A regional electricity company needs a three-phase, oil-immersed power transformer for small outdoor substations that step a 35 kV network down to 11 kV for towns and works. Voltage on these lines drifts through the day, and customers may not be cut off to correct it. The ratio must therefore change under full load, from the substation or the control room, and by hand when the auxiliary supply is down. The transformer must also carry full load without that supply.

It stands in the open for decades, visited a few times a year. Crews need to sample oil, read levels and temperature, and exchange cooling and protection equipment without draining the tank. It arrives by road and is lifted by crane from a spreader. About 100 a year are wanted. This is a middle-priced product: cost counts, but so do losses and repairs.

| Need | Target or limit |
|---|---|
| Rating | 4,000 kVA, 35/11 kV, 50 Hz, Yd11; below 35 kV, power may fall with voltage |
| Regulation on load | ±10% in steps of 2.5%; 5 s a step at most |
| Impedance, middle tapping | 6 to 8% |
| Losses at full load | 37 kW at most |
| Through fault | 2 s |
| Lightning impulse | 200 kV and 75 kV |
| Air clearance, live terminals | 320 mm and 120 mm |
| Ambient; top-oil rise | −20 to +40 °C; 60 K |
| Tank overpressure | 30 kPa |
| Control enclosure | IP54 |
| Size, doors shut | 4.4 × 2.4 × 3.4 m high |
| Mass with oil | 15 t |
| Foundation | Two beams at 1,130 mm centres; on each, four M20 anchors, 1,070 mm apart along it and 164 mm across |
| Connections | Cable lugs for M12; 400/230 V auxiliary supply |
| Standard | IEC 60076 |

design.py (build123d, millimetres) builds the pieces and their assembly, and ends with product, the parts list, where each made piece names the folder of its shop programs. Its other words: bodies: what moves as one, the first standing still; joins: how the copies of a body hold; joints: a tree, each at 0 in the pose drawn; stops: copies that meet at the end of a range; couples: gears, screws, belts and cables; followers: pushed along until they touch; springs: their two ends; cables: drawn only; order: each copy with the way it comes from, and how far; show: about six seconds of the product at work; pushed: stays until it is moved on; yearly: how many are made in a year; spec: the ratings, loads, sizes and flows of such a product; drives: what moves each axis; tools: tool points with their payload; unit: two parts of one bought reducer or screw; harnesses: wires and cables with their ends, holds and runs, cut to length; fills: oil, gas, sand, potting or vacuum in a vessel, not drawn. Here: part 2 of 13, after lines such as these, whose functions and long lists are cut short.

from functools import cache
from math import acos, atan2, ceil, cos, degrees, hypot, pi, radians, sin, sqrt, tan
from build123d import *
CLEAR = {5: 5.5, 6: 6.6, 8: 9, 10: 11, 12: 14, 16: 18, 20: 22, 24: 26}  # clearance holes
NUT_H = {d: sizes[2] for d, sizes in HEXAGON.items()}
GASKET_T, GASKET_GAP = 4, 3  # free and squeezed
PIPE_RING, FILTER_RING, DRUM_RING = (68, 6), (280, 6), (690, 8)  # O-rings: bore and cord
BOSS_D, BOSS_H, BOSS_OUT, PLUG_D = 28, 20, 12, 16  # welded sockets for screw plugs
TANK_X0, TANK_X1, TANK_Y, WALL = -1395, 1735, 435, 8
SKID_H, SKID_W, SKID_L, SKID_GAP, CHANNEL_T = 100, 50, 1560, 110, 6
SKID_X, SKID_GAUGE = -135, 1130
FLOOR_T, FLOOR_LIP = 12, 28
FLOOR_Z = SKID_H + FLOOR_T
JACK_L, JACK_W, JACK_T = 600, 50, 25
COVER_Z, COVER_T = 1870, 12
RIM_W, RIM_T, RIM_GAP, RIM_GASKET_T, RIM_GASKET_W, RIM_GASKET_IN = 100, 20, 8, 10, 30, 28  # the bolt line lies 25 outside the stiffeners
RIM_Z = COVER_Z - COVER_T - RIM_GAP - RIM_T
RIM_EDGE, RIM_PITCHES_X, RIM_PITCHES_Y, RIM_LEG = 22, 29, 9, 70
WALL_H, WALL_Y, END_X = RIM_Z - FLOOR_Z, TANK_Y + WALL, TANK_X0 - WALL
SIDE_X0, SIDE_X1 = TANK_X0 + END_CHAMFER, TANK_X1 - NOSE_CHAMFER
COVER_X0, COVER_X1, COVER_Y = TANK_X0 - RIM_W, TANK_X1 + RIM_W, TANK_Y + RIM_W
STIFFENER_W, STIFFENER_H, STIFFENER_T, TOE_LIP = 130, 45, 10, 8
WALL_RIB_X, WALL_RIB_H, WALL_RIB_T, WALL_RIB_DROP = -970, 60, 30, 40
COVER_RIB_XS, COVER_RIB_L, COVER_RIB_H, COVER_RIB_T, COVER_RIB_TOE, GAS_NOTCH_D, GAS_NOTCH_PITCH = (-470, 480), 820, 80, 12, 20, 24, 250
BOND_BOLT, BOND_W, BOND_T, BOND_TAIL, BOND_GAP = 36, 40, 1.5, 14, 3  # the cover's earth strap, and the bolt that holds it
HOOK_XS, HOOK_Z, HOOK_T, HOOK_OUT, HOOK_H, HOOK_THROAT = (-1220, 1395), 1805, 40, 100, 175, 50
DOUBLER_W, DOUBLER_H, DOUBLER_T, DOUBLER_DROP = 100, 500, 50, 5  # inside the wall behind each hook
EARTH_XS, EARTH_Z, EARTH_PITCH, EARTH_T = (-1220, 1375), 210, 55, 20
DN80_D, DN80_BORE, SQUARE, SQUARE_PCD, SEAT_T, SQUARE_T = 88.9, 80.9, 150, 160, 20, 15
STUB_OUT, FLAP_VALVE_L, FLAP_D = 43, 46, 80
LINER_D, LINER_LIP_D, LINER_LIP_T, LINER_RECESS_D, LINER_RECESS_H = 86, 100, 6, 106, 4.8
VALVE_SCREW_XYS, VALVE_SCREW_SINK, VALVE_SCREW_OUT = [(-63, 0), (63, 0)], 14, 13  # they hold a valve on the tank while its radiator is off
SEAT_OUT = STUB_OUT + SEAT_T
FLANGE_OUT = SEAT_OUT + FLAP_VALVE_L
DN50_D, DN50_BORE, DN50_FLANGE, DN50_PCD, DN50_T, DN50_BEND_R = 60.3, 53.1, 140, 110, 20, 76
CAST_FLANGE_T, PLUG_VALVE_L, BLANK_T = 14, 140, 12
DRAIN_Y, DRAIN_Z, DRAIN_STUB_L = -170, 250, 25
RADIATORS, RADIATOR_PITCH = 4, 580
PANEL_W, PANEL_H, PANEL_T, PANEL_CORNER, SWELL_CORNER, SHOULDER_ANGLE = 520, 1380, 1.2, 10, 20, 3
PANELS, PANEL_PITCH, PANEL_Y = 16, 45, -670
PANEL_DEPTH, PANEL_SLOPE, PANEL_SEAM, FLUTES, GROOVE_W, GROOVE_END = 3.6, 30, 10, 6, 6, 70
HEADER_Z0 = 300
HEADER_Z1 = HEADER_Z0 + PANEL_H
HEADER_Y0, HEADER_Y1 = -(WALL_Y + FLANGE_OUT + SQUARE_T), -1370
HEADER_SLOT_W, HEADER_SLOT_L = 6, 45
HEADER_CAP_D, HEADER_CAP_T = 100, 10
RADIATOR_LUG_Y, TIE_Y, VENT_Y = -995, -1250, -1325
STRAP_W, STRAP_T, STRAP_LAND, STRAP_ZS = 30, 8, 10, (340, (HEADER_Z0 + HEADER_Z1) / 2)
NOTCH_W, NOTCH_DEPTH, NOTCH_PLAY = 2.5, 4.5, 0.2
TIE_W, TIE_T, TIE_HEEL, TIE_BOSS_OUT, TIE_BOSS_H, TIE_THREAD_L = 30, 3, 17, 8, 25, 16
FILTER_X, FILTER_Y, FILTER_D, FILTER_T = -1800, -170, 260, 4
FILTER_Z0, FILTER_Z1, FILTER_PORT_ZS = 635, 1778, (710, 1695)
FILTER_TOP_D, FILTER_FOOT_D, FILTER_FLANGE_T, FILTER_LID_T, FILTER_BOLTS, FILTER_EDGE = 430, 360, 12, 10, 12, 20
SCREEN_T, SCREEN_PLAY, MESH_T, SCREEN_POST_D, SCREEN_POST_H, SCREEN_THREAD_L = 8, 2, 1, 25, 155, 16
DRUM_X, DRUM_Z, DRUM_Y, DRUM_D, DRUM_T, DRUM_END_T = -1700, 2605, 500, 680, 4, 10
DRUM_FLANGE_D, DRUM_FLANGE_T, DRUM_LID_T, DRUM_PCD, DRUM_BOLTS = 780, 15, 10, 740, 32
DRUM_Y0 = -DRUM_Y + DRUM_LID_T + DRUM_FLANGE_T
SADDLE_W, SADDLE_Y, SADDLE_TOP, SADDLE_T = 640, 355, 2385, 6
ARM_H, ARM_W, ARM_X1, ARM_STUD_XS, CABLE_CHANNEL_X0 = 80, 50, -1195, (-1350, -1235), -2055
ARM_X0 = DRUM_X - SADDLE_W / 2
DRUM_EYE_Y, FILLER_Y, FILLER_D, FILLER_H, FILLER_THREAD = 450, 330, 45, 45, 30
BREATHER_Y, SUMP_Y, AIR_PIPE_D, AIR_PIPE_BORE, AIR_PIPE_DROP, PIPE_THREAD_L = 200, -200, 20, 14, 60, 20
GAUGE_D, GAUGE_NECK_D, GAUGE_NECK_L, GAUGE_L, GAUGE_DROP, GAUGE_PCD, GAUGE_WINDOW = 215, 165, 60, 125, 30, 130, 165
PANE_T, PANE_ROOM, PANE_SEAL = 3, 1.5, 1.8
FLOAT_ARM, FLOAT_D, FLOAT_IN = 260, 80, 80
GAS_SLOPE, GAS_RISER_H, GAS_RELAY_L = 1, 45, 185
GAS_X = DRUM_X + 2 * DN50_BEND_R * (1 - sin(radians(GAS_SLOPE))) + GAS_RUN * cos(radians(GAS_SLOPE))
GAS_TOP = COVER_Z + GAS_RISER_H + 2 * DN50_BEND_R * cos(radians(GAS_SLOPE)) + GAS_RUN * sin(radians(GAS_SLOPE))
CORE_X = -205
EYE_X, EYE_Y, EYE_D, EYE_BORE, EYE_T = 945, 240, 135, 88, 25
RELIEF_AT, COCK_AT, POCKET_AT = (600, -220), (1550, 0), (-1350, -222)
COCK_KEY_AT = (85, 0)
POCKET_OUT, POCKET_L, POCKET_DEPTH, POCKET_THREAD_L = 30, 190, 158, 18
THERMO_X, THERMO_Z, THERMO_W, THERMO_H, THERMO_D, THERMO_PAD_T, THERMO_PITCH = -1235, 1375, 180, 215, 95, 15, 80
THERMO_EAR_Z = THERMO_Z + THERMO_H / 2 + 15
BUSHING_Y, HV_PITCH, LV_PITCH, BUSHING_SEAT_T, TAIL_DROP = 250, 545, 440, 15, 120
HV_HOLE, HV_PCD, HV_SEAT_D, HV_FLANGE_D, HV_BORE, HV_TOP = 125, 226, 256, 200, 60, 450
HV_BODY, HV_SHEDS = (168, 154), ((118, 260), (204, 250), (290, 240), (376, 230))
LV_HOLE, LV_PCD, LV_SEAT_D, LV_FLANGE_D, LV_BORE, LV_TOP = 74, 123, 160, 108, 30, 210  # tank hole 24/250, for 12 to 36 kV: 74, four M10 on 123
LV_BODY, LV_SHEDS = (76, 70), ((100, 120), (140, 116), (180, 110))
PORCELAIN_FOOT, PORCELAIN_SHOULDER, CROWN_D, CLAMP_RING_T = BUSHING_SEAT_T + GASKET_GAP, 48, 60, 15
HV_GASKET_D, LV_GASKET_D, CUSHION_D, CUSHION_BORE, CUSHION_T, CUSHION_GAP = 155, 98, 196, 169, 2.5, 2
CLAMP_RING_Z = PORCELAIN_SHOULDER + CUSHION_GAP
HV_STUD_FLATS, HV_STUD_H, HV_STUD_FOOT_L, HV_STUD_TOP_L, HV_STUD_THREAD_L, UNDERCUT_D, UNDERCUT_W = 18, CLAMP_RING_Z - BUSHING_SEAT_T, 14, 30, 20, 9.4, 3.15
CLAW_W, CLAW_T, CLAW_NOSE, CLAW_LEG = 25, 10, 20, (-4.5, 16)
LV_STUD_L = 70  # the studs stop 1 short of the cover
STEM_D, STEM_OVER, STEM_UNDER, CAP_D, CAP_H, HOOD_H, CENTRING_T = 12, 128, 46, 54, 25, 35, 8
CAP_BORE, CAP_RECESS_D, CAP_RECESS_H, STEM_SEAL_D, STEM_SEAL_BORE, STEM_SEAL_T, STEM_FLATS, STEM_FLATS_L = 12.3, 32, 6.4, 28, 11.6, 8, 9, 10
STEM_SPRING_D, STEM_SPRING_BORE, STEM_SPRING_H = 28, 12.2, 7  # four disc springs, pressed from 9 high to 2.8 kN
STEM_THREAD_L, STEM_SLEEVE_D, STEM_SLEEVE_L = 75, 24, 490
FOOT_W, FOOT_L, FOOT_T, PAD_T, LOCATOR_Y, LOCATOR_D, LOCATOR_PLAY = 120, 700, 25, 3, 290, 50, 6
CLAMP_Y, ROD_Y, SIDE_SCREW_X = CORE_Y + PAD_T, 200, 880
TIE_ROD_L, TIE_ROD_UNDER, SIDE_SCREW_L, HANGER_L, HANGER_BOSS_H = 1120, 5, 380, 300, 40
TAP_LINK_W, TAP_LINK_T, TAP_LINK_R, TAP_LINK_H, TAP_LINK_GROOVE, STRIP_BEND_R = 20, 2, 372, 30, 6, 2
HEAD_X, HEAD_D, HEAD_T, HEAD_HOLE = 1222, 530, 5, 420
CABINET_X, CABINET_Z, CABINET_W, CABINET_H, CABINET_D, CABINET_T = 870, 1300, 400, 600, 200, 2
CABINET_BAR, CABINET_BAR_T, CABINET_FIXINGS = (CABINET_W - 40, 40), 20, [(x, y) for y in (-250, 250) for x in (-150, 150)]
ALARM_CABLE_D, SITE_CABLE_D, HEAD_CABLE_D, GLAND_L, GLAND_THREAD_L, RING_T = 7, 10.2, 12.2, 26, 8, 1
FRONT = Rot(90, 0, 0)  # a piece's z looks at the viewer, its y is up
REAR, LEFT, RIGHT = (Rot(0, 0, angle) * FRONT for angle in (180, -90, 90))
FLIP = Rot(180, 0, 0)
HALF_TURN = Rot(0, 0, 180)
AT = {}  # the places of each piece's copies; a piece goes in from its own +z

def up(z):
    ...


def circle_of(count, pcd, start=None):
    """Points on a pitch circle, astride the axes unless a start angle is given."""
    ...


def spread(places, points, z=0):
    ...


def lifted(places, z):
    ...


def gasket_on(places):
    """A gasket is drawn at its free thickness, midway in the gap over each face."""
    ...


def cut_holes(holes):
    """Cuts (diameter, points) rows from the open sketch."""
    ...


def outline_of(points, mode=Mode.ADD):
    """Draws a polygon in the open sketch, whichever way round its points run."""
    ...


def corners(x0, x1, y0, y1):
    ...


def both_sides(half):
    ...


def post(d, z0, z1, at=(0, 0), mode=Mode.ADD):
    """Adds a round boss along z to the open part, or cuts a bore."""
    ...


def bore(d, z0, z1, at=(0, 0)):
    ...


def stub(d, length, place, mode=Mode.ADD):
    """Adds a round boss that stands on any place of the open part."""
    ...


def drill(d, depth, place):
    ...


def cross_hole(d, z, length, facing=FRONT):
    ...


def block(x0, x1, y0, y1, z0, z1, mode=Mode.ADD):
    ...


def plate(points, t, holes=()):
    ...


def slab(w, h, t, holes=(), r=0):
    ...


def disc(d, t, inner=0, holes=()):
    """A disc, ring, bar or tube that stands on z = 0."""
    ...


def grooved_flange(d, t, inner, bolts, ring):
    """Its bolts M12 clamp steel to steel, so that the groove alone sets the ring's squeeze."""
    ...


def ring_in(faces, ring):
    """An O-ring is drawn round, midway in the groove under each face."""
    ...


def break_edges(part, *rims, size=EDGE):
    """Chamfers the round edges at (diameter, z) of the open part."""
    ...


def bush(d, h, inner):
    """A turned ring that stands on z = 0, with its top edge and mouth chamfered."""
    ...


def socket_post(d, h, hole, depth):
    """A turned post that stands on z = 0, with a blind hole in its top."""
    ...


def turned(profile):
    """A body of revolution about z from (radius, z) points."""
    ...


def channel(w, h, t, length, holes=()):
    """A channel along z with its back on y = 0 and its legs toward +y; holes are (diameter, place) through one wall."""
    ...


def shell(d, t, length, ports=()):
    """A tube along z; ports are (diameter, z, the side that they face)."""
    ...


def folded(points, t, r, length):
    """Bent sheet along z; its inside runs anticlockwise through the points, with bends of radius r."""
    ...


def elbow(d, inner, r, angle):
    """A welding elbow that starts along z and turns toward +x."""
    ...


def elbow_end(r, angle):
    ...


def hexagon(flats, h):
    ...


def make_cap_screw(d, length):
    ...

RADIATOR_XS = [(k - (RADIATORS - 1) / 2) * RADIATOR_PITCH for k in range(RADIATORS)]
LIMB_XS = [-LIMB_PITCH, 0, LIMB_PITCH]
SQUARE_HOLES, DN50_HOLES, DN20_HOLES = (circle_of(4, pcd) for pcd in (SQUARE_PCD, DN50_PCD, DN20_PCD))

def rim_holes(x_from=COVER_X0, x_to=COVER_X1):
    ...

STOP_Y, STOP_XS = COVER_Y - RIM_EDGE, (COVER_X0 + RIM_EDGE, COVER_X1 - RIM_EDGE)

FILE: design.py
@cache
def make_lifting_hook():
    with BuildPart() as part:
        with BuildSketch() as side:
            outline_of([(0, 0), (HOOK_OUT, 0), (HOOK_OUT, -HOOK_H), (HOOK_THROAT + 10, -HOOK_H), (HOOK_THROAT + 10, -130), (0, -130)])
            fillet(side.vertices().group_by(Axis.X)[-1].sort_by(Axis.Y)[-1], 40)
            fillet(side.vertices().group_by(Axis.Y)[0], 10)
            cut_holes([(HOOK_THROAT, [(HOOK_THROAT / 2 + 10, -130)])])
        extrude(amount=HOOK_T)
    return part.part


@cache
def make_hook_doubler():
    return slab(DOUBLER_W, DOUBLER_H, DOUBLER_T)


@cache
def make_valve_stub():
    return disc(DN80_D, WALL + STUB_OUT, DN80_BORE)  # it passes through the wall, and is welded on both sides


@cache
def make_valve_seat():
    return slab(SQUARE, SQUARE, SEAT_T, [(DN80_BORE, [(0, 0)]), (16, SQUARE_HOLES), (8, VALVE_SCREW_XYS)], 10)  # radiator seat


@cache
def make_drain_stub():
    return disc(DN50_D, DRAIN_STUB_L, DN50_BORE)


@cache
def make_pipe_flange():
    return grooved_flange(DN50_FLANGE, DN50_T, DN50_BORE, DN50_HOLES, PIPE_RING)  # DN50 PN6, tapped


EARTH_HOLES = [(0, -EARTH_PITCH / 2), (0, EARTH_PITCH / 2)]
THERMO_HOLES = [(-THERMO_PITCH / 2, 0), (THERMO_PITCH / 2, 0)]
CABINET_BAR_HOLES = [(x, 0) for x, _ in CABINET_FIXINGS[:2]]


@cache
def make_earth_pad():
    return slab(40, EARTH_PITCH + 45, EARTH_T, [(12, EARTH_HOLES)])


@cache
def make_thermometer_pad():
    return slab(THERMO_PITCH + 30, 30, THERMO_PAD_T, [(8, THERMO_HOLES)])


@cache
def make_cabinet_bar():
    return slab(*CABINET_BAR, CABINET_BAR_T, [(8, CABINET_BAR_HOLES)])


@cache
def make_locator():
    return turned([(0, 0), (LOCATOR_D / 2 - 3, 0), (LOCATOR_D / 2, 3), (LOCATOR_D / 2, FOOT_T + 5), (10, FOOT_T + 30), (0, FOOT_T + 30)])  # with a weld chamfer; it holds the core against 3 g in transport


def on_front(x, z):
    return Pos(x, -WALL_Y, z) * FRONT


def on_rear(x, z):
    return Pos(x, WALL_Y, z) * REAR


def on_end(y, z):
    return Pos(END_X, y, z) * LEFT


RADIATOR_PORTS = [on_front(x, z) for x in RADIATOR_XS for z in (HEADER_Z0, HEADER_Z1)]
FILTER_PORTS = [on_end(FILTER_Y, z) * Rot(0, 0, -90) for z in FILTER_PORT_ZS]
PORTS = RADIATOR_PORTS + FILTER_PORTS
DRAIN_PORT = on_end(DRAIN_Y, DRAIN_Z)
STIFFENER_XS = [x + RADIATOR_PITCH / 2 for x in RADIATOR_XS]
STIFFENER_TOPS = [*[on_front(x, RIM_Z) for x in STIFFENER_XS], *[on_rear(x, RIM_Z) for x in [HOOK_XS[0] + 160, *STIFFENER_XS]], on_end(0, RIM_Z)]

AT["Tank floor"] = [up(SKID_H)]
AT["Skid"] = [Plane((SKID_X + (pair * SKID_GAUGE + side * SKID_GAP) / 2, -side * SKID_L / 2, SKID_H / 2), (0, 0, 1), (0, side, 0)).location
              for pair in (-1, 1) for side in (-1, 1)]
AT["Jacking bar"] = [Pos(x, side * (TANK_Y + FLOOR_LIP - JACK_W / 2), SKID_H) * FLIP
                     for x in (TANK_X0 - FLOOR_LIP + JACK_L / 2, SIDE_X1 - JACK_L / 2) for side in (-1, 1)]
AT["Locator"] = [Pos(CORE_X + x, y, FLOOR_Z) for x in LIMB_XS[::2] for y in (-LOCATOR_Y, LOCATOR_Y)]
AT["Front wall"] = [Pos(0, -TANK_Y, FLOOR_Z) * FRONT]
AT["Rear wall"] = [Pos(0, WALL_Y, FLOOR_Z) * FRONT]
AT["End wall"] = [Pos(TANK_X0, 0, FLOOR_Z)]
AT["Nose wall"] = [Pos(TANK_X1, 0, FLOOR_Z) * HALF_TURN]
AT["Stiffener"] = [top * up(STIFFENER_H) * Rot(90, 0, 180) for top in STIFFENER_TOPS]
AT["Wall rib"] = [Pos(WALL_RIB_X, -TANK_Y, (FLOOR_Z + RIM_Z - WALL_RIB_DROP) / 2) * REAR * Rot(0, 0, 90)]
AT["Rim bar"] = [Pos(0, -TANK_Y, RIM_Z + RIM_T) * FLIP, Pos(0, TANK_Y, RIM_Z)]
AT["End rim"] = [up(RIM_Z)]
AT["Nose rim"] = [up(RIM_Z)]
AT["Gasket stop"] = [Pos(0, y, RIM_Z + RIM_T) for y in (-STOP_Y, STOP_Y)]
AT["End gasket stop"] = [Pos(x, 0, RIM_Z + RIM_T) * Rot(0, 0, 90) for x in STOP_XS]
AT["Lifting hook"] = [wall(x, HOOK_Z) * Rot(0, -90, 0) * up(-HOOK_T / 2) for wall in (on_front, on_rear) for x in HOOK_XS]
AT["Hook doubler"] = [wall(x, RIM_Z + RIM_T - DOUBLER_DROP - DOUBLER_H / 2) * up(-WALL) * FLIP for wall in (on_front, on_rear) for x in HOOK_XS]
AT["Valve stub"] = lifted(PORTS, -WALL)
AT["Valve seat"] = lifted(PORTS, STUB_OUT)
AT["Drain stub"] = [DRAIN_PORT]
AT["Earth pad"] = [on_front(EARTH_XS[0], EARTH_Z), on_rear(EARTH_XS[1], EARTH_Z)]
AT["Earth bolt"] = spread(AT["Earth pad"], EARTH_HOLES, EARTH_T)
AT["Thermometer pad"] = [on_front(THERMO_X, THERMO_EAR_Z)]
AT["Cabinet bar"] = [on_rear(CABINET_X, CABINET_Z + y) for _, y in CABINET_FIXINGS[::2]]

# ---------------------------------------------------------------- cover

HV_XYS = [(CORE_X + k * HV_PITCH, BUSHING_Y) for k in (-1, 0, 1)]
LV_XYS = [(CORE_X + k * LV_PITCH, -BUSHING_Y) for k in (-1, 0, 1)]
HV_STUDS, LV_STUDS = circle_of(6, HV_PCD), circle_of(4, LV_PCD)
HANGER_XYS = [(CORE_X + x, y) for y in (-ROD_Y, ROD_Y) for x in (-EYE_X, EYE_X)]
ARM_STUD_Y = SADDLE_Y - ARM_W / 2 - 3
ARM_STUD_XYS = [(x, side * ARM_STUD_Y) for side in (-1, 1) for x in ARM_STUD_XS]
COVER = [up(COVER_Z)]
RELIEF_GLAND = Pos(0, 40 + GLAND_L, 60) * REAR


@cache
def make_cover():
    holes = [(CLEAR[16], rim_holes()), (HV_HOLE, HV_XYS), (LV_HOLE, LV_XYS), (HEAD_HOLE, [(HEAD_X, 0)]),
             (DN50_D, [(GAS_X, 0)]), (DN50_BORE, [RELIEF_AT]), (BOSS_D, [COCK_AT, POCKET_AT]), (16, ARM_STUD_XYS)]
    return plate(corners(COVER_X0, COVER_X1, -COVER_Y, COVER_Y), COVER_T, holes)


@cache
def make_cover_rib():
    """It hangs from y = 0; its notches let gas run on to the relay."""
    half = [(COVER_RIB_L / 2, 0), (COVER_RIB_L / 2, -COVER_RIB_TOE), (COVER_RIB_L / 2 - COVER_RIB_H, -COVER_RIB_H)]
    notches = [(GAS_NOTCH_D, [(k * GAS_NOTCH_PITCH, 0) for k in (-1, 0, 1)])]
    return plate([*half, *[(-x, y) for x, y in reversed(half)]], COVER_RIB_T, notches)


BOND_LINE = both_sides([(-BOND_TAIL, (RIM_Z - COVER_Z) / 2), (RIM_EDGE + BOND_GAP, (RIM_Z - COVER_Z) / 2)])


@cache
def make_cover_bond():
    """It earths the cover to the tank across the gasket, on bare spots under one bolt and its nut."""
    with BuildPart() as part:
        add(folded(BOND_LINE, BOND_T, STRIP_BEND_R, BOND_W))
        cross_hole(CLEAR[16], BOND_W / 2, COVER_Z - RIM_Z + 2 * BOND_T)
    return part.part


@cache
def make_cover_gasket():
    length, width = TANK_X1 - TANK_X0 + 2 * RIM_GASKET_IN, 2 * (TANK_Y + RIM_GASKET_IN)
    with BuildPart() as part:
        with BuildSketch():
            RectangleRounded(length + 2 * RIM_GASKET_W, width + 2 * RIM_GASKET_W, 20 + RIM_GASKET_W)
            RectangleRounded(length, width, 20, mode=Mode.SUBTRACT)
        extrude(amount=RIM_GASKET_T)
    return part.part


def eye(d, inner, t):
    """A lifting eye that stands on a flat foot at y = 0."""
    with BuildPart() as part:
        with BuildSketch():
            with Locations((0, d / 2 + 2)):
                Circle(d / 2)
            outline_of(corners(-0.3 * d, 0.3 * d, 0, d / 4))
            cut_holes([(inner, [(0, d / 2 + 2)])])
        extrude(amount=t)
    return part.part


@cache
def make_cover_eye():
    return eye(EYE_D, EYE_BORE, EYE_T)


@cache
def make_lifting_lug():
    return eye(70, 42, 10)


@cache
def make_hanger_boss():
    return bush(50, HANGER_BOSS_H, 24)


@cache
def make_hv_seat():
    return disc(HV_SEAT_D, BUSHING_SEAT_T, HV_HOLE, [(12, HV_STUDS)])


@cache
def make_lv_seat():
    return disc(LV_SEAT_D, BUSHING_SEAT_T, LV_HOLE, [(10, LV_STUDS)])  # tank hole 24/250


@cache
def make_plug_boss():
    return bush(BOSS_D, BOSS_H, PLUG_D)


@cache
def make_thermometer_pocket():
    floor, end, thread = (POCKET_OUT - depth for depth in (POCKET_L, POCKET_DEPTH, POCKET_THREAD_L))
    return turned([(0, floor), (11, floor), (11, -COVER_T - 6), (BOSS_D / 2, -COVER_T - 3), (BOSS_D / 2, POCKET_OUT), (PLUG_D / 2, POCKET_OUT),
                   (PLUG_D / 2, thread), (7.25, thread), (7.25, end), (0, end - 2.6)])


@cache
def make_relief_valve():
    with BuildPart() as part:
        add(disc(DN50_FLANGE, CAST_FLANGE_T, 0, [(CLEAR[12], DN50_HOLES)]))
        add(turned([(0, 0), (42, 0), (42, 85), (34, 100), (8, 106), (8, 116), (0, 116)]))
        block(-22, 22, -68, 0, CAST_FLANGE_T, 80)  # trip switch
        block(-62, 62, -22, 22, CAST_FLANGE_T, 85)  # outlet hood
        stub(22, GLAND_L + 2, RELIEF_GLAND * FLIP)
        drill(20, 10, Pos(0, -68, 34) * REAR)
        bore(50, 0, 40)
    return part.part


@cache
def make_bleed_cock():
    with BuildPart() as part:
        post(PLUG_D, -12, 0)
        add(hexagon(27, 40))
        stub(22, 105, up(26) * RIGHT)
        post(32, 8, 50, COCK_KEY_AT)
        bore(8, -12, 30)
        drill(8, 105, up(26) * RIGHT)
        bore(16, 14, 50, COCK_KEY_AT)
    return part.part


@cache
def make_bleed_cock_key():
    with BuildPart() as part:
        post(15.9, 14, 56)
        block(-14, 14, -5, 5, 56, 85)
        cross_hole(8, 26, 16)
    return part.part


AT["Cover gasket"] = [Pos((TANK_X0 + TANK_X1) / 2, 0, RIM_Z + RIM_T + (RIM_GAP - RIM_GASKET_T) / 2)]
AT["Cover"] = lifted(COVER, -COVER_T)
AT["Cover rib"] = [Pos(x - COVER_RIB_T / 2, 0, COVER_Z - COVER_T) * RIGHT for x in COVER_RIB_XS]
AT["Cover bond"] = [Pos(*rim_holes()[BOND_BOLT], (RIM_Z + COVER_Z) / 2) * RIGHT * up(-BOND_W / 2)]
AT["Cover bolt"] = [Pos(x, y, COVER_Z + BOND_T * (k == BOND_BOLT)) for k, (x, y) in enumerate(rim_holes())]
AT["Cover nut"] = [Pos(x, y, RIM_Z - BOND_T * (k == BOND_BOLT)) * FLIP for k, (x, y) in enumerate(rim_holes())]
AT["Cover eye"] = [Pos(CORE_X + x, y + EYE_T / 2, COVER_Z) * FRONT for y in (-EYE_Y, EYE_Y) for x in (-EYE_X, EYE_X)]
AT["Hanger boss"] = [place * FLIP for place in spread(COVER, HANGER_XYS, -COVER_T)]
AT["HV seat"] = spread(COVER, HV_XYS)
AT["LV seat"] = spread(COVER, LV_XYS)
AT["Thermometer pocket"] = spread(COVER, [POCKET_AT])
AT["Arm stud"] = spread(COVER, ARM_STUD_XYS, 30)
AT["Relief valve"] = spread(COVER, [RELIEF_AT], DN50_T)
AT["Bleed cock"] = spread(COVER, [COCK_AT], BOSS_OUT)
AT["Bleed cock key"] = spread(AT["Bleed cock"], [COCK_KEY_AT])

# ---------------------------------------------------------------- bushings


def porcelain(hole, flange, inner, top, body, sheds, shed_rise):
    """A hollow insulator: tail in the oil, clamping flange, tapered body with sheds, and a crown that rises from the top shed."""
    def body_r(z):
        return (body[0] + (body[1] - body[0]) * z / sheds[-1][0]) / 2

    tail, rim = hole / 2 - 2, shed_rise / 2
    profile = [(inner / 2, -TAIL_DROP), (tail - 3, -TAIL_DROP), (tail, -TAIL_DROP + 30), (tail, PORCELAIN_FOOT), (flange / 2, PORCELAIN_FOOT),
               (flange / 2, PORCELAIN_SHOULDER), (body[0] / 2, PORCELAIN_SHOULDER)]
    for z, d in sheds:
        profile += [(body_r(z), z), (d / 2, z - rim / 2), (d / 2, z + rim / 2), (body_r(z), z + shed_rise)]
    profile += [(CROWN_D / 2, top - shed_rise / 2.5), (CROWN_D / 2, top), (STEM_D / 2 + 1, top), (STEM_D / 2 + 1, top - 30), (inner / 2, top - 60)]
    with BuildPart() as part:
        with BuildSketch(Plane.XZ) as section:
            outline_of(profile)
            fillet([v for v in section.vertices() if PORCELAIN_SHOULDER + 1 < v.Y < top - 1 and v.X > inner / 2 + 1], rim / 2.5)
        revolve(axis=Axis.Z)
    return part.part


@cache
def make_hv_porcelain():
    return porcelain(HV_HOLE, HV_FLANGE_D, HV_BORE, HV_TOP, HV_BODY, HV_SHEDS, 20)


@cache
def make_lv_porcelain():
    return porcelain(LV_HOLE, LV_FLANGE_D, LV_BORE, LV_TOP, LV_BODY, LV_SHEDS, 15)  # bushing 24/250


@cache
def make_hv_gasket():
    return disc(HV_GASKET_D, GASKET_T, HV_HOLE - 3.5)


@cache
def make_lv_gasket():
    return disc(LV_GASKET_D, GASKET_T, LV_HOLE - 3.5)


@cache
def make_hv_cushion():
    """It spreads the clamp's load on the porcelain's ground shoulder, clear of its edge."""
    return disc(CUSHION_D, CUSHION_T, CUSHION_BORE)


@cache
def make_hv_stud():
    """The clamp is nutted down on its hexagon, which so sets the squeeze of gasket and cushion: about 6 kN a stud, whatever the nut's torque."""
    top = HV_STUD_H + HV_STUD_TOP_L
    with BuildPart() as part:
        post(12, -HV_STUD_FOOT_L, top)
        break_edges(part, (12, -HV_STUD_FOOT_L), (12, top))
        add(FLIP * disc(HV_STUD_FLATS, UNDERCUT_W, UNDERCUT_D), mode=Mode.SUBTRACT)
        add(hexagon(HV_STUD_FLATS, HV_STUD_H))
    return part.part


@cache
def make_hv_clamp():
    with BuildPart() as part:
        add(disc(HV_SEAT_D, CLAMP_RING_T, HV_BODY[0] + 7, [(CLEAR[12], HV_STUDS)]))
        split(bisect_by=Plane.XZ.offset(1))
    return part.part


@cache
def make_lv_claw():
    """Its leg stands round the stud, and lands on the seat as the gasket's stop."""
    heel, (front, back) = BUSHING_SEAT_T - PORCELAIN_SHOULDER, CLAW_LEG
    with BuildPart() as part:
        with BuildSketch(Plane.XZ):
            outline_of([(-CLAW_NOSE, 0), (front, 0), (front, heel), (back, heel), (back, CLAW_T), (-CLAW_NOSE, CLAW_T)])
        extrude(amount=CLAW_W / 2, both=True)
        bore(CLEAR[10], heel, CLAW_T)
        block(front, 0, -CLEAR[10] / 2, CLEAR[10] / 2, heel, 0, Mode.SUBTRACT)
    return part.part


def stem(top):
    length = STEM_UNDER + TAIL_DROP + top + STEM_OVER
    with BuildPart() as part:  # stud M12 at both ends
        post(STEM_D, 0, length)
        break_edges(part, (STEM_D, 0), (STEM_D, length))
        with Locations(up(length)), GridLocations(0, STEM_FLATS + STEM_D, 1, 2):
            Box(STEM_D, STEM_D, 2 * STEM_FLATS_L, mode=Mode.SUBTRACT)  # a spanner holds it here while its nuts are turned
    return part.part


@cache
def make_hv_stem():
    return stem(HV_TOP)


@cache
def make_lv_stem():
    return stem(LV_TOP)


@cache
def make_stem_sleeve():
    return disc(STEM_SLEEVE_D, STEM_SLEEVE_L, STEM_D + 0.1)  # paper round the stem where it passes the cover


@cache
def make_hv_centring_disc():
    return disc(HV_HOLE - 20, CENTRING_T, STEM_D + 0.5, [(10, circle_of(4, HV_BORE - 14))])


@cache
def make_lv_centring_disc():
    return disc(LV_HOLE - 14, CENTRING_T, STEM_D + 0.5, [(6, circle_of(4, LV_BORE))])


@cache
def make_stem_seal():
    return disc(STEM_SEAL_D, STEM_SEAL_T, STEM_SEAL_BORE)  # it seals on the stem and on the crown


@cache
def make_stem_spring():
    """It keeps the cap on the crown while the warm stem grows 0.5 more than the porcelain."""
    return disc(STEM_SPRING_D, STEM_SPRING_H, STEM_SPRING_BORE)


@cache
def make_bushing_cap():
    """Loose on the stem, so that it, the seal and the porcelain come off from above. Its rim lands on the crown round the seal; the hood nut is eased to let the air out."""
    return turned([(CAP_RECESS_D / 2, 0), (CAP_D / 2, 0), (CAP_D / 2, CAP_H - 8), (CAP_D / 2 - 5, CAP_H), (CAP_BORE / 2, CAP_H),
                   (CAP_BORE / 2, CAP_RECESS_H), (CAP_RECESS_D / 2, CAP_RECESS_H)])


@cache
def make_bushing_hood():
    return turned([(6.25, 0), (24, 0), (24, HOOD_H - 10), (17, HOOD_H), (6.25, HOOD_H)])


BUSHINGS = AT["HV seat"] + AT["LV seat"]
CROWNS = lifted(AT["HV seat"], HV_TOP) + lifted(AT["LV seat"], LV_TOP)
TAILS = [place * up(-TAIL_DROP) * FLIP for place in BUSHINGS]

AT["HV gasket"] = gasket_on(lifted(AT["HV seat"], BUSHING_SEAT_T))
AT["LV gasket"] = gasket_on(lifted(AT["LV seat"], BUSHING_SEAT_T))
AT["HV porcelain"] = AT["HV seat"]
AT["LV porcelain"] = AT["LV seat"]
AT["HV cushion"] = lifted(AT["HV seat"], PORCELAIN_SHOULDER + (CUSHION_GAP - CUSHION_T) / 2)
AT["HV stud"] = spread(AT["HV seat"], HV_STUDS, BUSHING_SEAT_T)
AT["LV stud"] = spread(AT["LV seat"], LV_STUDS, LV_STUD_L + 1)
AT["HV clamp"] = [place * up(CLAMP_RING_Z) * Rot(0, 0, angle) for angle in (0, 180) for place in AT["HV seat"]]
AT["LV claw"] = [place * Rot(0, 0, 45 + 90 * k) * Pos(LV_PCD / 2, 0, PORCELAIN_SHOULDER) for place in AT["LV seat"] for k in range(4)]
AT["HV clamp nut"] = spread(AT["HV seat"], HV_STUDS, CLAMP_RING_Z + CLAMP_RING_T)
AT["LV claw nut"] = spread(AT["LV seat"], LV_STUDS, PORCELAIN_SHOULDER + CLAW_T)
AT["HV stem"] = lifted(AT["HV seat"], -TAIL_DROP - STEM_UNDER)
AT["LV stem"] = lifted(AT["LV seat"], -TAIL_DROP - STEM_UNDER)
AT["Stem sleeve"] = lifted(AT["HV seat"], -TAIL_DROP)
AT["HV centring disc"] = TAILS[:3]
AT["LV centring disc"] = TAILS[3:]
AT["Stem spring"] = lifted(TAILS, CENTRING_T)
AT["Tail nut"] = lifted(AT["Stem spring"], STEM_SPRING_H)
AT["Stem seal"] = lifted(CROWNS, (CAP_RECESS_H - STEM_SEAL_T) / 2)
AT["Bushing cap"] = CROWNS
AT["Bushing hood"] = lifted(AT["Bushing cap"], CAP_H)
AT["Hood nut"] = lifted(AT["Bushing hood"], HOOD_H)
AT["Terminal nut"] = lifted(AT["Hood nut"], NUT_H[12])

# ---------------------------------------------------------------- radiators and their valves

PANEL_YS = [PANEL_Y - k * PANEL_PITCH for k in range(PANELS)]


def panel_outline(sketch, inset, r):
    """Draws a panel's outline in the open sketch; its shoulders slope, so that air and sludge find the headers."""
    w, peak = PANEL_W / 2 - inset, PANEL_H / 2 - inset / cos(radians(SHOULDER_ANGLE))
    eaves = peak - w * tan(radians(SHOULDER_ANGLE))
    outline_of(both_sides([(-w, eaves), (0, peak), (w, eaves)]))
    fillet(sketch.vertices(), r)


def panel_swell(z, grow):
    """The pressed swell of a panel half: six flutes between five weld grooves, joined across both ends."""
    run = PANEL_DEPTH / tan(radians(PANEL_SLOPE))
    flute = (PANEL_W - 2 * PANEL_SEAM + GROOVE_W) / FLUTES
    levels = ((z, grow), (z + PANEL_DEPTH, grow - run))
    with BuildPart() as groove:
        for level, out in levels:
            with BuildSketch(Plane.XY.offset(level)):
                SlotCenterToCenter(PANEL_H - 2 * GROOVE_END, GROOVE_W - 2 * out, rotation=90)
        loft(ruled=True)
    with BuildPart() as part:
        for level, out in levels:
            with BuildSketch(Plane.XY.offset(level)) as swell:
                panel_outline(swell, PANEL_SEAM - out, SWELL_CORNER + out)
        loft(ruled=True)
        with GridLocations(flute, 0, FLUTES - 1, 1):
            add(groove.part, mode=Mode.SUBTRACT)
    return part.part


@cache
def make_panel_half():
    with BuildPart() as part:
        with BuildSketch() as rim:
            panel_outline(rim, 0, PANEL_CORNER)
        extrude(amount=PANEL_T)
        add(panel_swell(PANEL_T, PANEL_T * tan(radians(PANEL_SLOPE / 2))))
        add(panel_swell(0, 0), mode=Mode.SUBTRACT)
        for end in (-1, 1):
            bore(DN80_D, 0, 2 * PANEL_DEPTH, (0, end * PANEL_H / 2))  # the headers lie half sunk in the ends
    return part.part


@cache
def make_header():
    with BuildPart() as part:
        add(Rot(0, 0, -90) * shell(DN80_D, (DN80_D - DN80_BORE) / 2, HEADER_Y0 - HEADER_Y1, [(BOSS_D, HEADER_Y0 - y, LEFT) for y in (TIE_Y, VENT_Y)]))
        with BuildSketch(Plane.XZ), Locations(*[(0, HEADER_Y0 - y) for y in PANEL_YS]):
            SlotOverall(HEADER_SLOT_L, HEADER_SLOT_W)
        extrude(amount=DN80_D / 2, mode=Mode.SUBTRACT)
    return part.part


@cache
def make_header_cap():
    return disc(HEADER_CAP_D, HEADER_CAP_T)


@cache
def make_square_flange():
    return slab(SQUARE, SQUARE, SQUARE_T, [(DN80_BORE, [(0, 0)]), (CLEAR[16], SQUARE_HOLES)], 10)  # radiator flange


@cache
def make_panel_strap():
    """A comb that keeps the panels at their pitch; it is welded to the first and the last."""
    with BuildPart() as part:
        add(slab((PANELS - 1) * PANEL_PITCH + 2 * STRAP_LAND, STRAP_W, STRAP_T))
        with BuildSketch(), GridLocations(PANEL_PITCH, 0, PANELS, 1):
            Rectangle(NOTCH_W, STRAP_W)
        extrude(amount=NOTCH_DEPTH, mode=Mode.SUBTRACT)
    return part.part


@cache
def make_tie_boss():
    return socket_post(BOSS_D, TIE_BOSS_H, 8, TIE_THREAD_L)


@cache
def make_radiator_tie():
    with BuildPart() as part:
        with BuildSketch(Plane.YZ):
            outline_of(corners(-TIE_HEEL, TIE_W - TIE_HEEL, 0, TIE_W))
            outline_of(corners(TIE_T - TIE_HEEL, TIE_W - TIE_HEEL, TIE_T, TIE_W), Mode.SUBTRACT)
        extrude(amount=RADIATOR_XS[-1] + TIE_W, both=True)
        for x in RADIATOR_XS:
            bore(CLEAR[8], 0, TIE_T, (x, 0))
    return part.part


@cache
def make_butterfly_valve():
    """The bolts clamp its body between seat and flange, metal to metal; its recesses set the squeeze of the liner's lips."""
    face = FLAP_VALVE_L / 2
    with BuildPart() as part:
        add(up(-face) * slab(SQUARE, SQUARE, FLAP_VALVE_L, [(LINER_D, [(0, 0)]), (CLEAR[16], SQUARE_HOLES)], 10))
        stub(30, 12, Pos(0, SQUARE / 2) * REAR)  # gland
        drill(12, SQUARE, Pos(0, -55) * REAR)
        for side in (-1, 1):
            bore(LINER_RECESS_D, side * face, side * (face - LINER_RECESS_H))
        for at in VALVE_SCREW_XYS:  # captive screws
            bore(15, face - VALVE_SCREW_SINK, face, at)
            add(Pos(*at, face - VALVE_SCREW_SINK) * make_cap_screw(8, FLAP_VALVE_L - VALVE_SCREW_SINK + VALVE_SCREW_OUT))
    return part.part


@cache
def make_valve_liner():
    """The flap shuts in it, and its lips, drawn free, seal both flanges."""
    neck = FLAP_VALVE_L / 2 - LINER_RECESS_H
    with BuildPart() as part:
        add(turned(both_sides([(FLAP_D / 2, neck + LINER_LIP_T), (LINER_LIP_D / 2, neck + LINER_LIP_T), (LINER_LIP_D / 2, neck), (LINER_D / 2, neck)])))
        cross_hole(11.9, 0, LINER_LIP_D)
    return part.part


@cache
def make_butterfly_flap():
    with BuildPart() as part:
        stub(FLAP_D, 6, Pos(-3, 0) * RIGHT)
        stub(11.9, SQUARE, Pos(0, -55) * REAR)
        add(Pos(0, SQUARE / 2 + 12) * REAR * hexagon(19, 52))
    return part.part


@cache
def make_plug_valve():
    neck = PLUG_VALVE_L / 2 - CAST_FLANGE_T
    with BuildPart() as part:
        add(up(-PLUG_VALVE_L / 2) * disc(DN50_FLANGE, CAST_FLANGE_T, 0, [(CLEAR[12], DN50_HOLES)]))
        add(up(neck) * grooved_flange(DN50_FLANGE, CAST_FLANGE_T, 0, DN50_HOLES, PIPE_RING))
        post(84, -neck, neck)
        block(-22, 22, -60, 62, -neck, neck)
        stub(36, 82, REAR)  # gland
        bore(32, -PLUG_VALVE_L / 2, PLUG_VALVE_L / 2)
        drill(50, 56.1, Pos(0, -28) * REAR)
        drill(14, 82, REAR)
    return part.part


@cache
def make_valve_wheel():
    with BuildPart() as part:
        stub(49.9, 56, Pos(0, -28) * REAR)
        bore(32, -30, 30)
        stub(13.9, 96, REAR)
        add(Pos(0, 90) * REAR * disc(76, 12, 0, [(18, circle_of(5, 42))]))
    return part.part


HEADERS = [Pos(x, HEADER_Y0, z) * FRONT * Rot(0, 0, angle) for x in RADIATOR_XS for z, angle in ((HEADER_Z0, 180), (HEADER_Z1, 0))]


def on_headers(y, out):
    """Places that look away from the panels, on the crown of each header."""
    return [header * Pos(0, DN80_D / 2 + out, HEADER_Y0 - y) * Rot(-90, 0, 0) for header in HEADERS]


AT["Panel half"] = [Pos(x, y, (HEADER_Z0 + HEADER_Z1) / 2) * side for x in RADIATOR_XS for y in PANEL_YS for side in (REAR, FRONT)]
AT["Header"] = HEADERS
AT["Header cap"] = lifted(HEADERS, HEADER_Y0 - HEADER_Y1)
AT["Panel strap"] = [Pos(x, (PANEL_YS[0] + PANEL_YS[-1]) / 2, z) * side * up(PANEL_W / 2 + NOTCH_PLAY - NOTCH_DEPTH)
                     for x in RADIATOR_XS for side in (LEFT, RIGHT) for z in STRAP_ZS]
AT["Tie boss"] = on_headers(TIE_Y, TIE_BOSS_OUT - TIE_BOSS_H)
AT["Radiator tie"] = [Pos(0, TIE_Y, HEADER_Z0 - DN80_D / 2 - TIE_BOSS_OUT) * FLIP * HALF_TURN, Pos(0, TIE_Y, HEADER_Z1 + DN80_D / 2 + TIE_BOSS_OUT)]
AT["Tie bolt"] = lifted(AT["Tie boss"], TIE_BOSS_H + TIE_T)
AT["Butterfly valve"] = lifted(PORTS, (SEAT_OUT + FLANGE_OUT) / 2)
AT["Butterfly flap"] = AT["Butterfly valve"]
AT["Valve liner"] = AT["Butterfly valve"]
AT["Square flange"] = lifted(PORTS, FLANGE_OUT)
AT["Valve bolt"] = spread(PORTS, SQUARE_HOLES, FLANGE_OUT + SQUARE_T)

# ---------------------------------------------------------------- thermosiphon filter

FILTER_TOP_HOLES, FILTER_FOOT_HOLES = (circle_of(FILTER_BOLTS, d - 2 * FILTER_EDGE) for d in (FILTER_TOP_D, FILTER_FOOT_D))
FILTER_BORE, FILTER_PLUG_AT = FILTER_D - 2 * FILTER_T, (0, -70)
FILTER_SHELL_PORTS = [(DN80_D, z - FILTER_Z0, RIGHT) for z in FILTER_PORT_ZS]


@cache
def make_filter_shell():
    return shell(FILTER_D, FILTER_T, FILTER_Z1 - FILTER_Z0, FILTER_SHELL_PORTS)


FILTER_AXIS_OUT = END_X - FLANGE_OUT - SQUARE_T - FILTER_X

@cache
def make_filter_pipe():
    """It ends flush with the shell's bore, so that the screen passes it."""
    with BuildPart() as part:
        add(disc(DN80_D, FILTER_AXIS_OUT, DN80_BORE))
        cross_hole(FILTER_BORE, FILTER_AXIS_OUT, FILTER_D, RIGHT)
    return part.part


@cache
def make_filter_top_flange():
    return grooved_flange(FILTER_TOP_D, FILTER_FLANGE_T, FILTER_BORE, FILTER_TOP_HOLES, FILTER_RING)


@cache
def make_filter_foot_flange():
    return grooved_flange(FILTER_FOOT_D, FILTER_FLANGE_T, FILTER_BORE, FILTER_FOOT_HOLES, FILTER_RING)


@cache
def make_filter_lid():
    return disc(FILTER_TOP_D, FILTER_LID_T, 0, [(CLEAR[12], FILTER_TOP_HOLES), (PLUG_D, [FILTER_PLUG_AT])])


@cache
def make_filter_bottom():
    return disc(FILTER_FOOT_D, FILTER_LID_T, 0, [(CLEAR[12], FILTER_FOOT_HOLES), (PLUG_D, [FILTER_PLUG_AT])])


@cache
def make_screen_post():
    """It carries the screen on the filter's bottom, so that both come away together and let the gel run out."""
    return socket_post(SCREEN_POST_D, SCREEN_POST_H, 8, SCREEN_THREAD_L)


@cache
def make_screen_plate():
    return disc(FILTER_BORE - SCREEN_PLAY, SCREEN_T, CLEAR[8], [(36, circle_of(6, 90) + circle_of(12, 186))])


@cache
def make_screen_mesh():
    return disc(FILTER_BORE - 22, MESH_T, CLEAR[8])


FILTER_ENDS = [Pos(FILTER_X, FILTER_Y, FILTER_Z1), Pos(FILTER_X, FILTER_Y, FILTER_Z0) * FLIP]
FILTER_BOLTING = spread(FILTER_ENDS[:1], FILTER_TOP_HOLES) + spread(FILTER_ENDS[1:], FILTER_FOOT_HOLES)

AT["Filter shell"] = [Pos(FILTER_X, FILTER_Y, FILTER_Z0)]
AT["Filter pipe"] = lifted(FILTER_PORTS, FLANGE_OUT + SQUARE_T)
AT["Filter top flange"] = FILTER_ENDS[:1]
AT["Filter foot flange"] = FILTER_ENDS[1:]
AT["Filter top gasket"] = ring_in(lifted(FILTER_ENDS[:1], FILTER_FLANGE_T), FILTER_RING)
AT["Filter gasket"] = ring_in(lifted(FILTER_ENDS[1:], FILTER_FLANGE_T), FILTER_RING)
AT["Filter lid"] = lifted(FILTER_ENDS[:1], FILTER_FLANGE_T)
AT["Filter bottom"] = lifted(FILTER_ENDS[1:], FILTER_FLANGE_T)
AT["Filter bolt"] = lifted(FILTER_BOLTING, FILTER_FLANGE_T + FILTER_LID_T)
AT["Screen post"] = lifted(AT["Filter shell"], -FILTER_FLANGE_T)
AT["Screen plate"] = lifted(AT["Screen post"], SCREEN_POST_H)
AT["Screen mesh"] = lifted(AT["Screen plate"], SCREEN_T)
AT["Screen bolt"] = lifted(AT["Screen mesh"], MESH_T)

# ---------------------------------------------------------------- conservator, gas relay line and drain

DRUM_HOLES, GAUGE_HOLES = circle_of(DRUM_BOLTS, DRUM_PCD), circle_of(4, GAUGE_PCD)
DRUM_BOTTOM, DRUM_TOP = DRUM_Z - DRUM_D / 2, DRUM_Z + DRUM_D / 2
DRUM_PORTS = [(d, y - DRUM_Y0, side) for d, y, side in ((DN50_D, 0, FRONT), (AIR_PIPE_D, BREATHER_Y, FRONT), (BOSS_D, SUMP_Y, FRONT), (FILLER_D, FILLER_Y, REAR))]
DIAL_Z = GAUGE_L - 16
GAS_GLAND = Pos(-55 - GLAND_L, 115, GAS_RELAY_L / 2) * LEFT


@cache
def make_conservator_shell():
    return shell(DRUM_D, DRUM_T, DRUM_Y - DRUM_END_T - DRUM_Y0, DRUM_PORTS)


@cache
def make_conservator_end():
    return disc(DRUM_D, DRUM_END_T)


@cache
def make_conservator_flange():
    return grooved_flange(DRUM_FLANGE_D, DRUM_FLANGE_T, DRUM_D - 20, DRUM_HOLES, DRUM_RING)


@cache
def make_conservator_lid():
    return disc(DRUM_FLANGE_D, DRUM_LID_T, 90, [(CLEAR[12], DRUM_HOLES), (CLEAR[8], GAUGE_HOLES)])


def saddle_line():
    x = SADDLE_W / 2 - SADDLE_T
    return [(-x, ARM_W), (-x, SADDLE_T), (x, SADDLE_T), (x, ARM_W)]


@cache
def make_saddle():
    foot = COVER_Z + ARM_H
    with BuildPart() as part:
        add(folded(saddle_line(), SADDLE_T, 2 * SADDLE_T, SADDLE_TOP - foot))
        drill(DRUM_D, ARM_W, up(DRUM_Z - foot) * REAR)
    return part.part


@cache
def make_conservator_arm():
    holes = [(CLEAR[16], Pos(x0, SADDLE_Y - ARM_STUD_Y, x - ARM_X0) * RIGHT) for x in ARM_STUD_XS for x0 in (-ARM_H / 2, ARM_H / 2 - CHANNEL_T)]
    return channel(ARM_H, ARM_W, CHANNEL_T, ARM_X1 - ARM_X0, holes)


@cache
def make_cable_channel():
    return channel(ARM_H, ARM_W, CHANNEL_T, COVER_X0 - 20 - CABLE_CHANNEL_X0)


@cache
def make_filler_neck():
    return bush(FILLER_D, FILLER_H, FILLER_THREAD)


@cache
def make_air_pipe():
    return disc(AIR_PIPE_D, AIR_PIPE_DROP + DRUM_D - 25, AIR_PIPE_BORE)


def breather(d, h, thread):
    """A jar of silica gel over an oil cup; it hangs from its socket at z = 0."""
    r = d / 2
    return turned([(thread / 2, 15), (thread / 2 + 6, 15), (thread / 2 + 6, -5), (r, -10), (r, -22), (r - 4, -22), (r - 4, 42 - h), (r, 42 - h),
                   (r, 30 - h), (0.6 * r, 30 - h), (0.6 * r, -h), (3, -h), (3, 0), (thread / 2, 0)])


@cache
def make_breather():
    return breather(110, 250, AIR_PIPE_D)


@cache
def make_gauge_gasket():
    return disc(GAUGE_NECK_D - 5, GASKET_T, 95, [(CLEAR[8], GAUGE_HOLES)])


@cache
def make_level_gauge():
    centre = (0, -GAUGE_DROP)
    with BuildPart() as part:
        post(GAUGE_D, GAUGE_NECK_L, GAUGE_L, centre)
        fillet(part.edges().filter_by(GeomType.CIRCLE), 8)
        post(GAUGE_NECK_D, 0, GAUGE_NECK_L)
        bore(GAUGE_D - 60, DIAL_Z, GAUGE_L, centre)
        bore(10, 0, GAUGE_L, centre)
        with Locations((*centre, DIAL_Z)), PolarLocations(66, 11, -5, 132):
            Box(14, 2, 1, mode=Mode.SUBTRACT)  # ticks
        for at in GAUGE_HOLES:
            bore(8, 0, 16, at)
    return part.part


@cache
def make_gauge_bezel():
    return disc(GAUGE_D - 30, PANE_T, GAUGE_WINDOW)


@cache
def make_gauge_glass():
    return disc(GAUGE_WINDOW - 2 * PANE_ROOM, PANE_T)


@cache
def make_gauge_seal():
    return disc(GAUGE_WINDOW, PANE_T, GAUGE_WINDOW - 2 * PANE_SEAL)


def pointer(length, w, t, angle):
    with BuildPart() as part:
        with BuildSketch():
            Polygon((-0.8 * length, -w / 2), (0.6 * length, -w / 2), (length, 0), (0.6 * length, w / 2), (-0.8 * length, w / 2), align=None, rotation=angle)
            Circle(w)
        extrude(amount=t)
    return part.part


@cache
def make_level_pointer():
    with BuildPart() as part:
        post(9.9, -FLOAT_IN - 10, DIAL_Z + 4)
        post(20, -4, -0.1)
        add(up(DIAL_Z + 0.1) * pointer(68, 11, 4, 55))
    return part.part


@cache
def make_level_float():
    with BuildPart() as part:
        post(24, -10, 10)
        stub(6, FLOAT_ARM, RIGHT)
        post(FLOAT_D, -35, 35, (FLOAT_ARM, 0))
        bore(9.9, -10, 10)
    return part.part


@cache
def make_gas_riser():
    return disc(DN50_D, COVER_T + GAS_RISER_H, DN50_BORE)  # flush with the underside of the cover, so that it traps no gas


@cache
def make_gas_elbow():
    return elbow(DN50_D, DN50_BORE, DN50_BEND_R, 90 - GAS_SLOPE)


@cache
def make_down_pipe():
    return disc(DN50_D, round(DRUM_BOTTOM + 35 - GAS_TOP), DN50_BORE)  # it stands above the sump


@cache
def make_gas_relay():
    with BuildPart() as part:
        for z in (0, GAS_RELAY_L - CAST_FLANGE_T):
            add(up(z) * disc(DN50_FLANGE, CAST_FLANGE_T, 0, [(CLEAR[12], DN50_HOLES)]))
        post(70, 0, GAS_RELAY_L)
        middle = up(GAS_RELAY_L / 2) * REAR
        stub(84, 150, middle * up(-60))  # float chamber
        add(middle * up(90) * slab(110, 110, 50, r=12))  # terminal box
        stub(14, 20, middle * up(140))  # gas cock
        stub(22, GLAND_L, GAS_GLAND * FLIP)
        bore(50, 0, GAS_RELAY_L)
        drill(72, 135, middle * up(-52))
    return part.part


@cache
def make_blank_flange():
    return disc(DN50_FLANGE, BLANK_T, PLUG_D, [(CLEAR[12], DN50_HOLES)])


@cache
def make_sampling_plug():
    with BuildPart() as part:
        post(PLUG_D, -12, 0)
        add(hexagon(27, 14))
        post(20, 14, 36)
        add(up(36) * hexagon(22, 16))
    return part.part


DRUM_FACE = Pos(DRUM_X, -DRUM_Y, DRUM_Z) * FRONT
DRUM_MOUTH = Pos(DRUM_X, DRUM_Y0, DRUM_Z) * FRONT
GAUGE = DRUM_FACE * up(GASKET_GAP)
GAUGE_AXIS = GAUGE * Pos(0, -GAUGE_DROP)
GAS_FOOT = Pos(GAS_X, 0, COVER_Z + GAS_RISER_H) * HALF_TURN
GAS_LINE = GAS_FOOT * elbow_end(DN50_BEND_R, 90 - GAS_SLOPE) * Rot(0, 0, 90)
RELAY_IN = GAS_LINE * up(DN50_T)
RELAY_OUT = RELAY_IN * up(GAS_RELAY_L)
GAS_VALVE_OUT = RELAY_OUT * up(PLUG_VALVE_L)
DRAIN_IN = DRAIN_PORT * up(DRAIN_STUB_L + DN50_T)
DRAIN_OUT = DRAIN_IN * up(PLUG_VALVE_L)
RELIEF_IN = Pos(*RELIEF_AT, COVER_Z + DN50_T)
TAPPED_FACES = [DRAIN_IN, RELIEF_IN, RELAY_IN, GAS_VALVE_OUT * FLIP, DRAIN_OUT, RELAY_OUT * Rot(0, 180, 0)]  # four pipe flanges, and one end of each plug valve

AT["Conservator shell"] = [Pos(DRUM_X, DRUM_Y0, DRUM_Z) * REAR]
AT["Conservator end"] = [Pos(DRUM_X, DRUM_Y - DRUM_END_T, DRUM_Z) * REAR]
AT["Conservator flange"] = [DRUM_MOUTH]
AT["Conservator gasket"] = ring_in([DRUM_MOUTH * up(DRUM_FLANGE_T)], DRUM_RING)
AT["Conservator lid"] = [DRUM_FACE * up(-DRUM_LID_T)]
AT["Conservator bolt"] = spread([DRUM_FACE], DRUM_HOLES)
AT["Saddle"] = [Pos(DRUM_X, 0, COVER_Z + ARM_H) * Rot(0, 0, angle) * Pos(0, -SADDLE_Y) for angle in (0, 180)]
AT["Conservator arm"] = [Plane((ARM_X0, side * SADDLE_Y, COVER_Z + ARM_H / 2), (0, 0, side), (1, 0, 0)).location for side in (-1, 1)]
AT["Arm nut"] = spread(COVER, ARM_STUD_XYS, CHANNEL_T)
AT["Cable channel"] = [Pos(CABLE_CHANNEL_X0 - ARM_X0, 0, -ARM_H) * AT["Conservator arm"][1]]
AT["Filler neck"] = [Pos(DRUM_X, FILLER_Y, DRUM_TOP - 10)]
AT["Filler plug"] = lifted(AT["Filler neck"], FILLER_H)
AT["Air pipe"] = [Pos(DRUM_X, BREATHER_Y, DRUM_BOTTOM - AIR_PIPE_DROP)]
AT["Breather"] = AT["Air pipe"]
AT["Gauge gasket"] = gasket_on([DRUM_FACE])
AT["Level gauge"] = [GAUGE]
AT["Gauge bezel"] = [GAUGE_AXIS * up(GAUGE_L)]
AT["Gauge glass"] = AT["Gauge bezel"]
AT["Gauge seal"] = AT["Gauge bezel"]
AT["Level pointer"] = [GAUGE_AXIS]
AT["Level float"] = [GAUGE_AXIS * up(-FLOAT_IN)]
AT["Gauge bolt"] = spread([DRUM_FACE * up(-DRUM_LID_T) * FLIP], GAUGE_HOLES)
AT["Gas riser"] = [Pos(GAS_X, 0, COVER_Z - COVER_T)]
AT["Gas elbow"] = [GAS_FOOT, Pos(DRUM_X, 0, GAS_TOP) * FLIP]
AT["Down pipe"] = [Pos(DRUM_X, 0, GAS_TOP)]
AT["Gas relay"] = [RELAY_IN]
AT["Pipe flange"] = lifted(TAPPED_FACES[:4], -DN50_T)
AT["Pipe gasket"] = ring_in(TAPPED_FACES, PIPE_RING)
AT["Flange bolt"] = [bolt for face in TAPPED_FACES for bolt in spread([face], DN50_HOLES, BLANK_T if face is DRAIN_OUT else CAST_FLANGE_T)]
AT["Plug valve"] = lifted(TAPPED_FACES[4:], -PLUG_VALVE_L / 2)
AT["Valve wheel"] = [AT["Plug valve"][0] * Rot(0, 90, 0), AT["Plug valve"][1]]
AT["Blank flange"] = [DRAIN_OUT]
AT["Sampling plug"] = lifted(AT["Blank flange"], BLANK_T)
AT["Lifting lug"] = [*[Pos(x - 5, RADIATOR_LUG_Y, HEADER_Z1 + DN80_D / 2) * RIGHT for x in RADIATOR_XS], Pos(DRUM_X - 5, DRUM_EYE_Y, DRUM_TOP) * RIGHT]

# ---------------------------------------------------------------- dial thermometer

THERMO_DIAL_Z, THERMO_DIAL_RISE, THERMO_WINDOW = THERMO_D - 14, 14, (THERMO_W - 50, THERMO_H - 45)
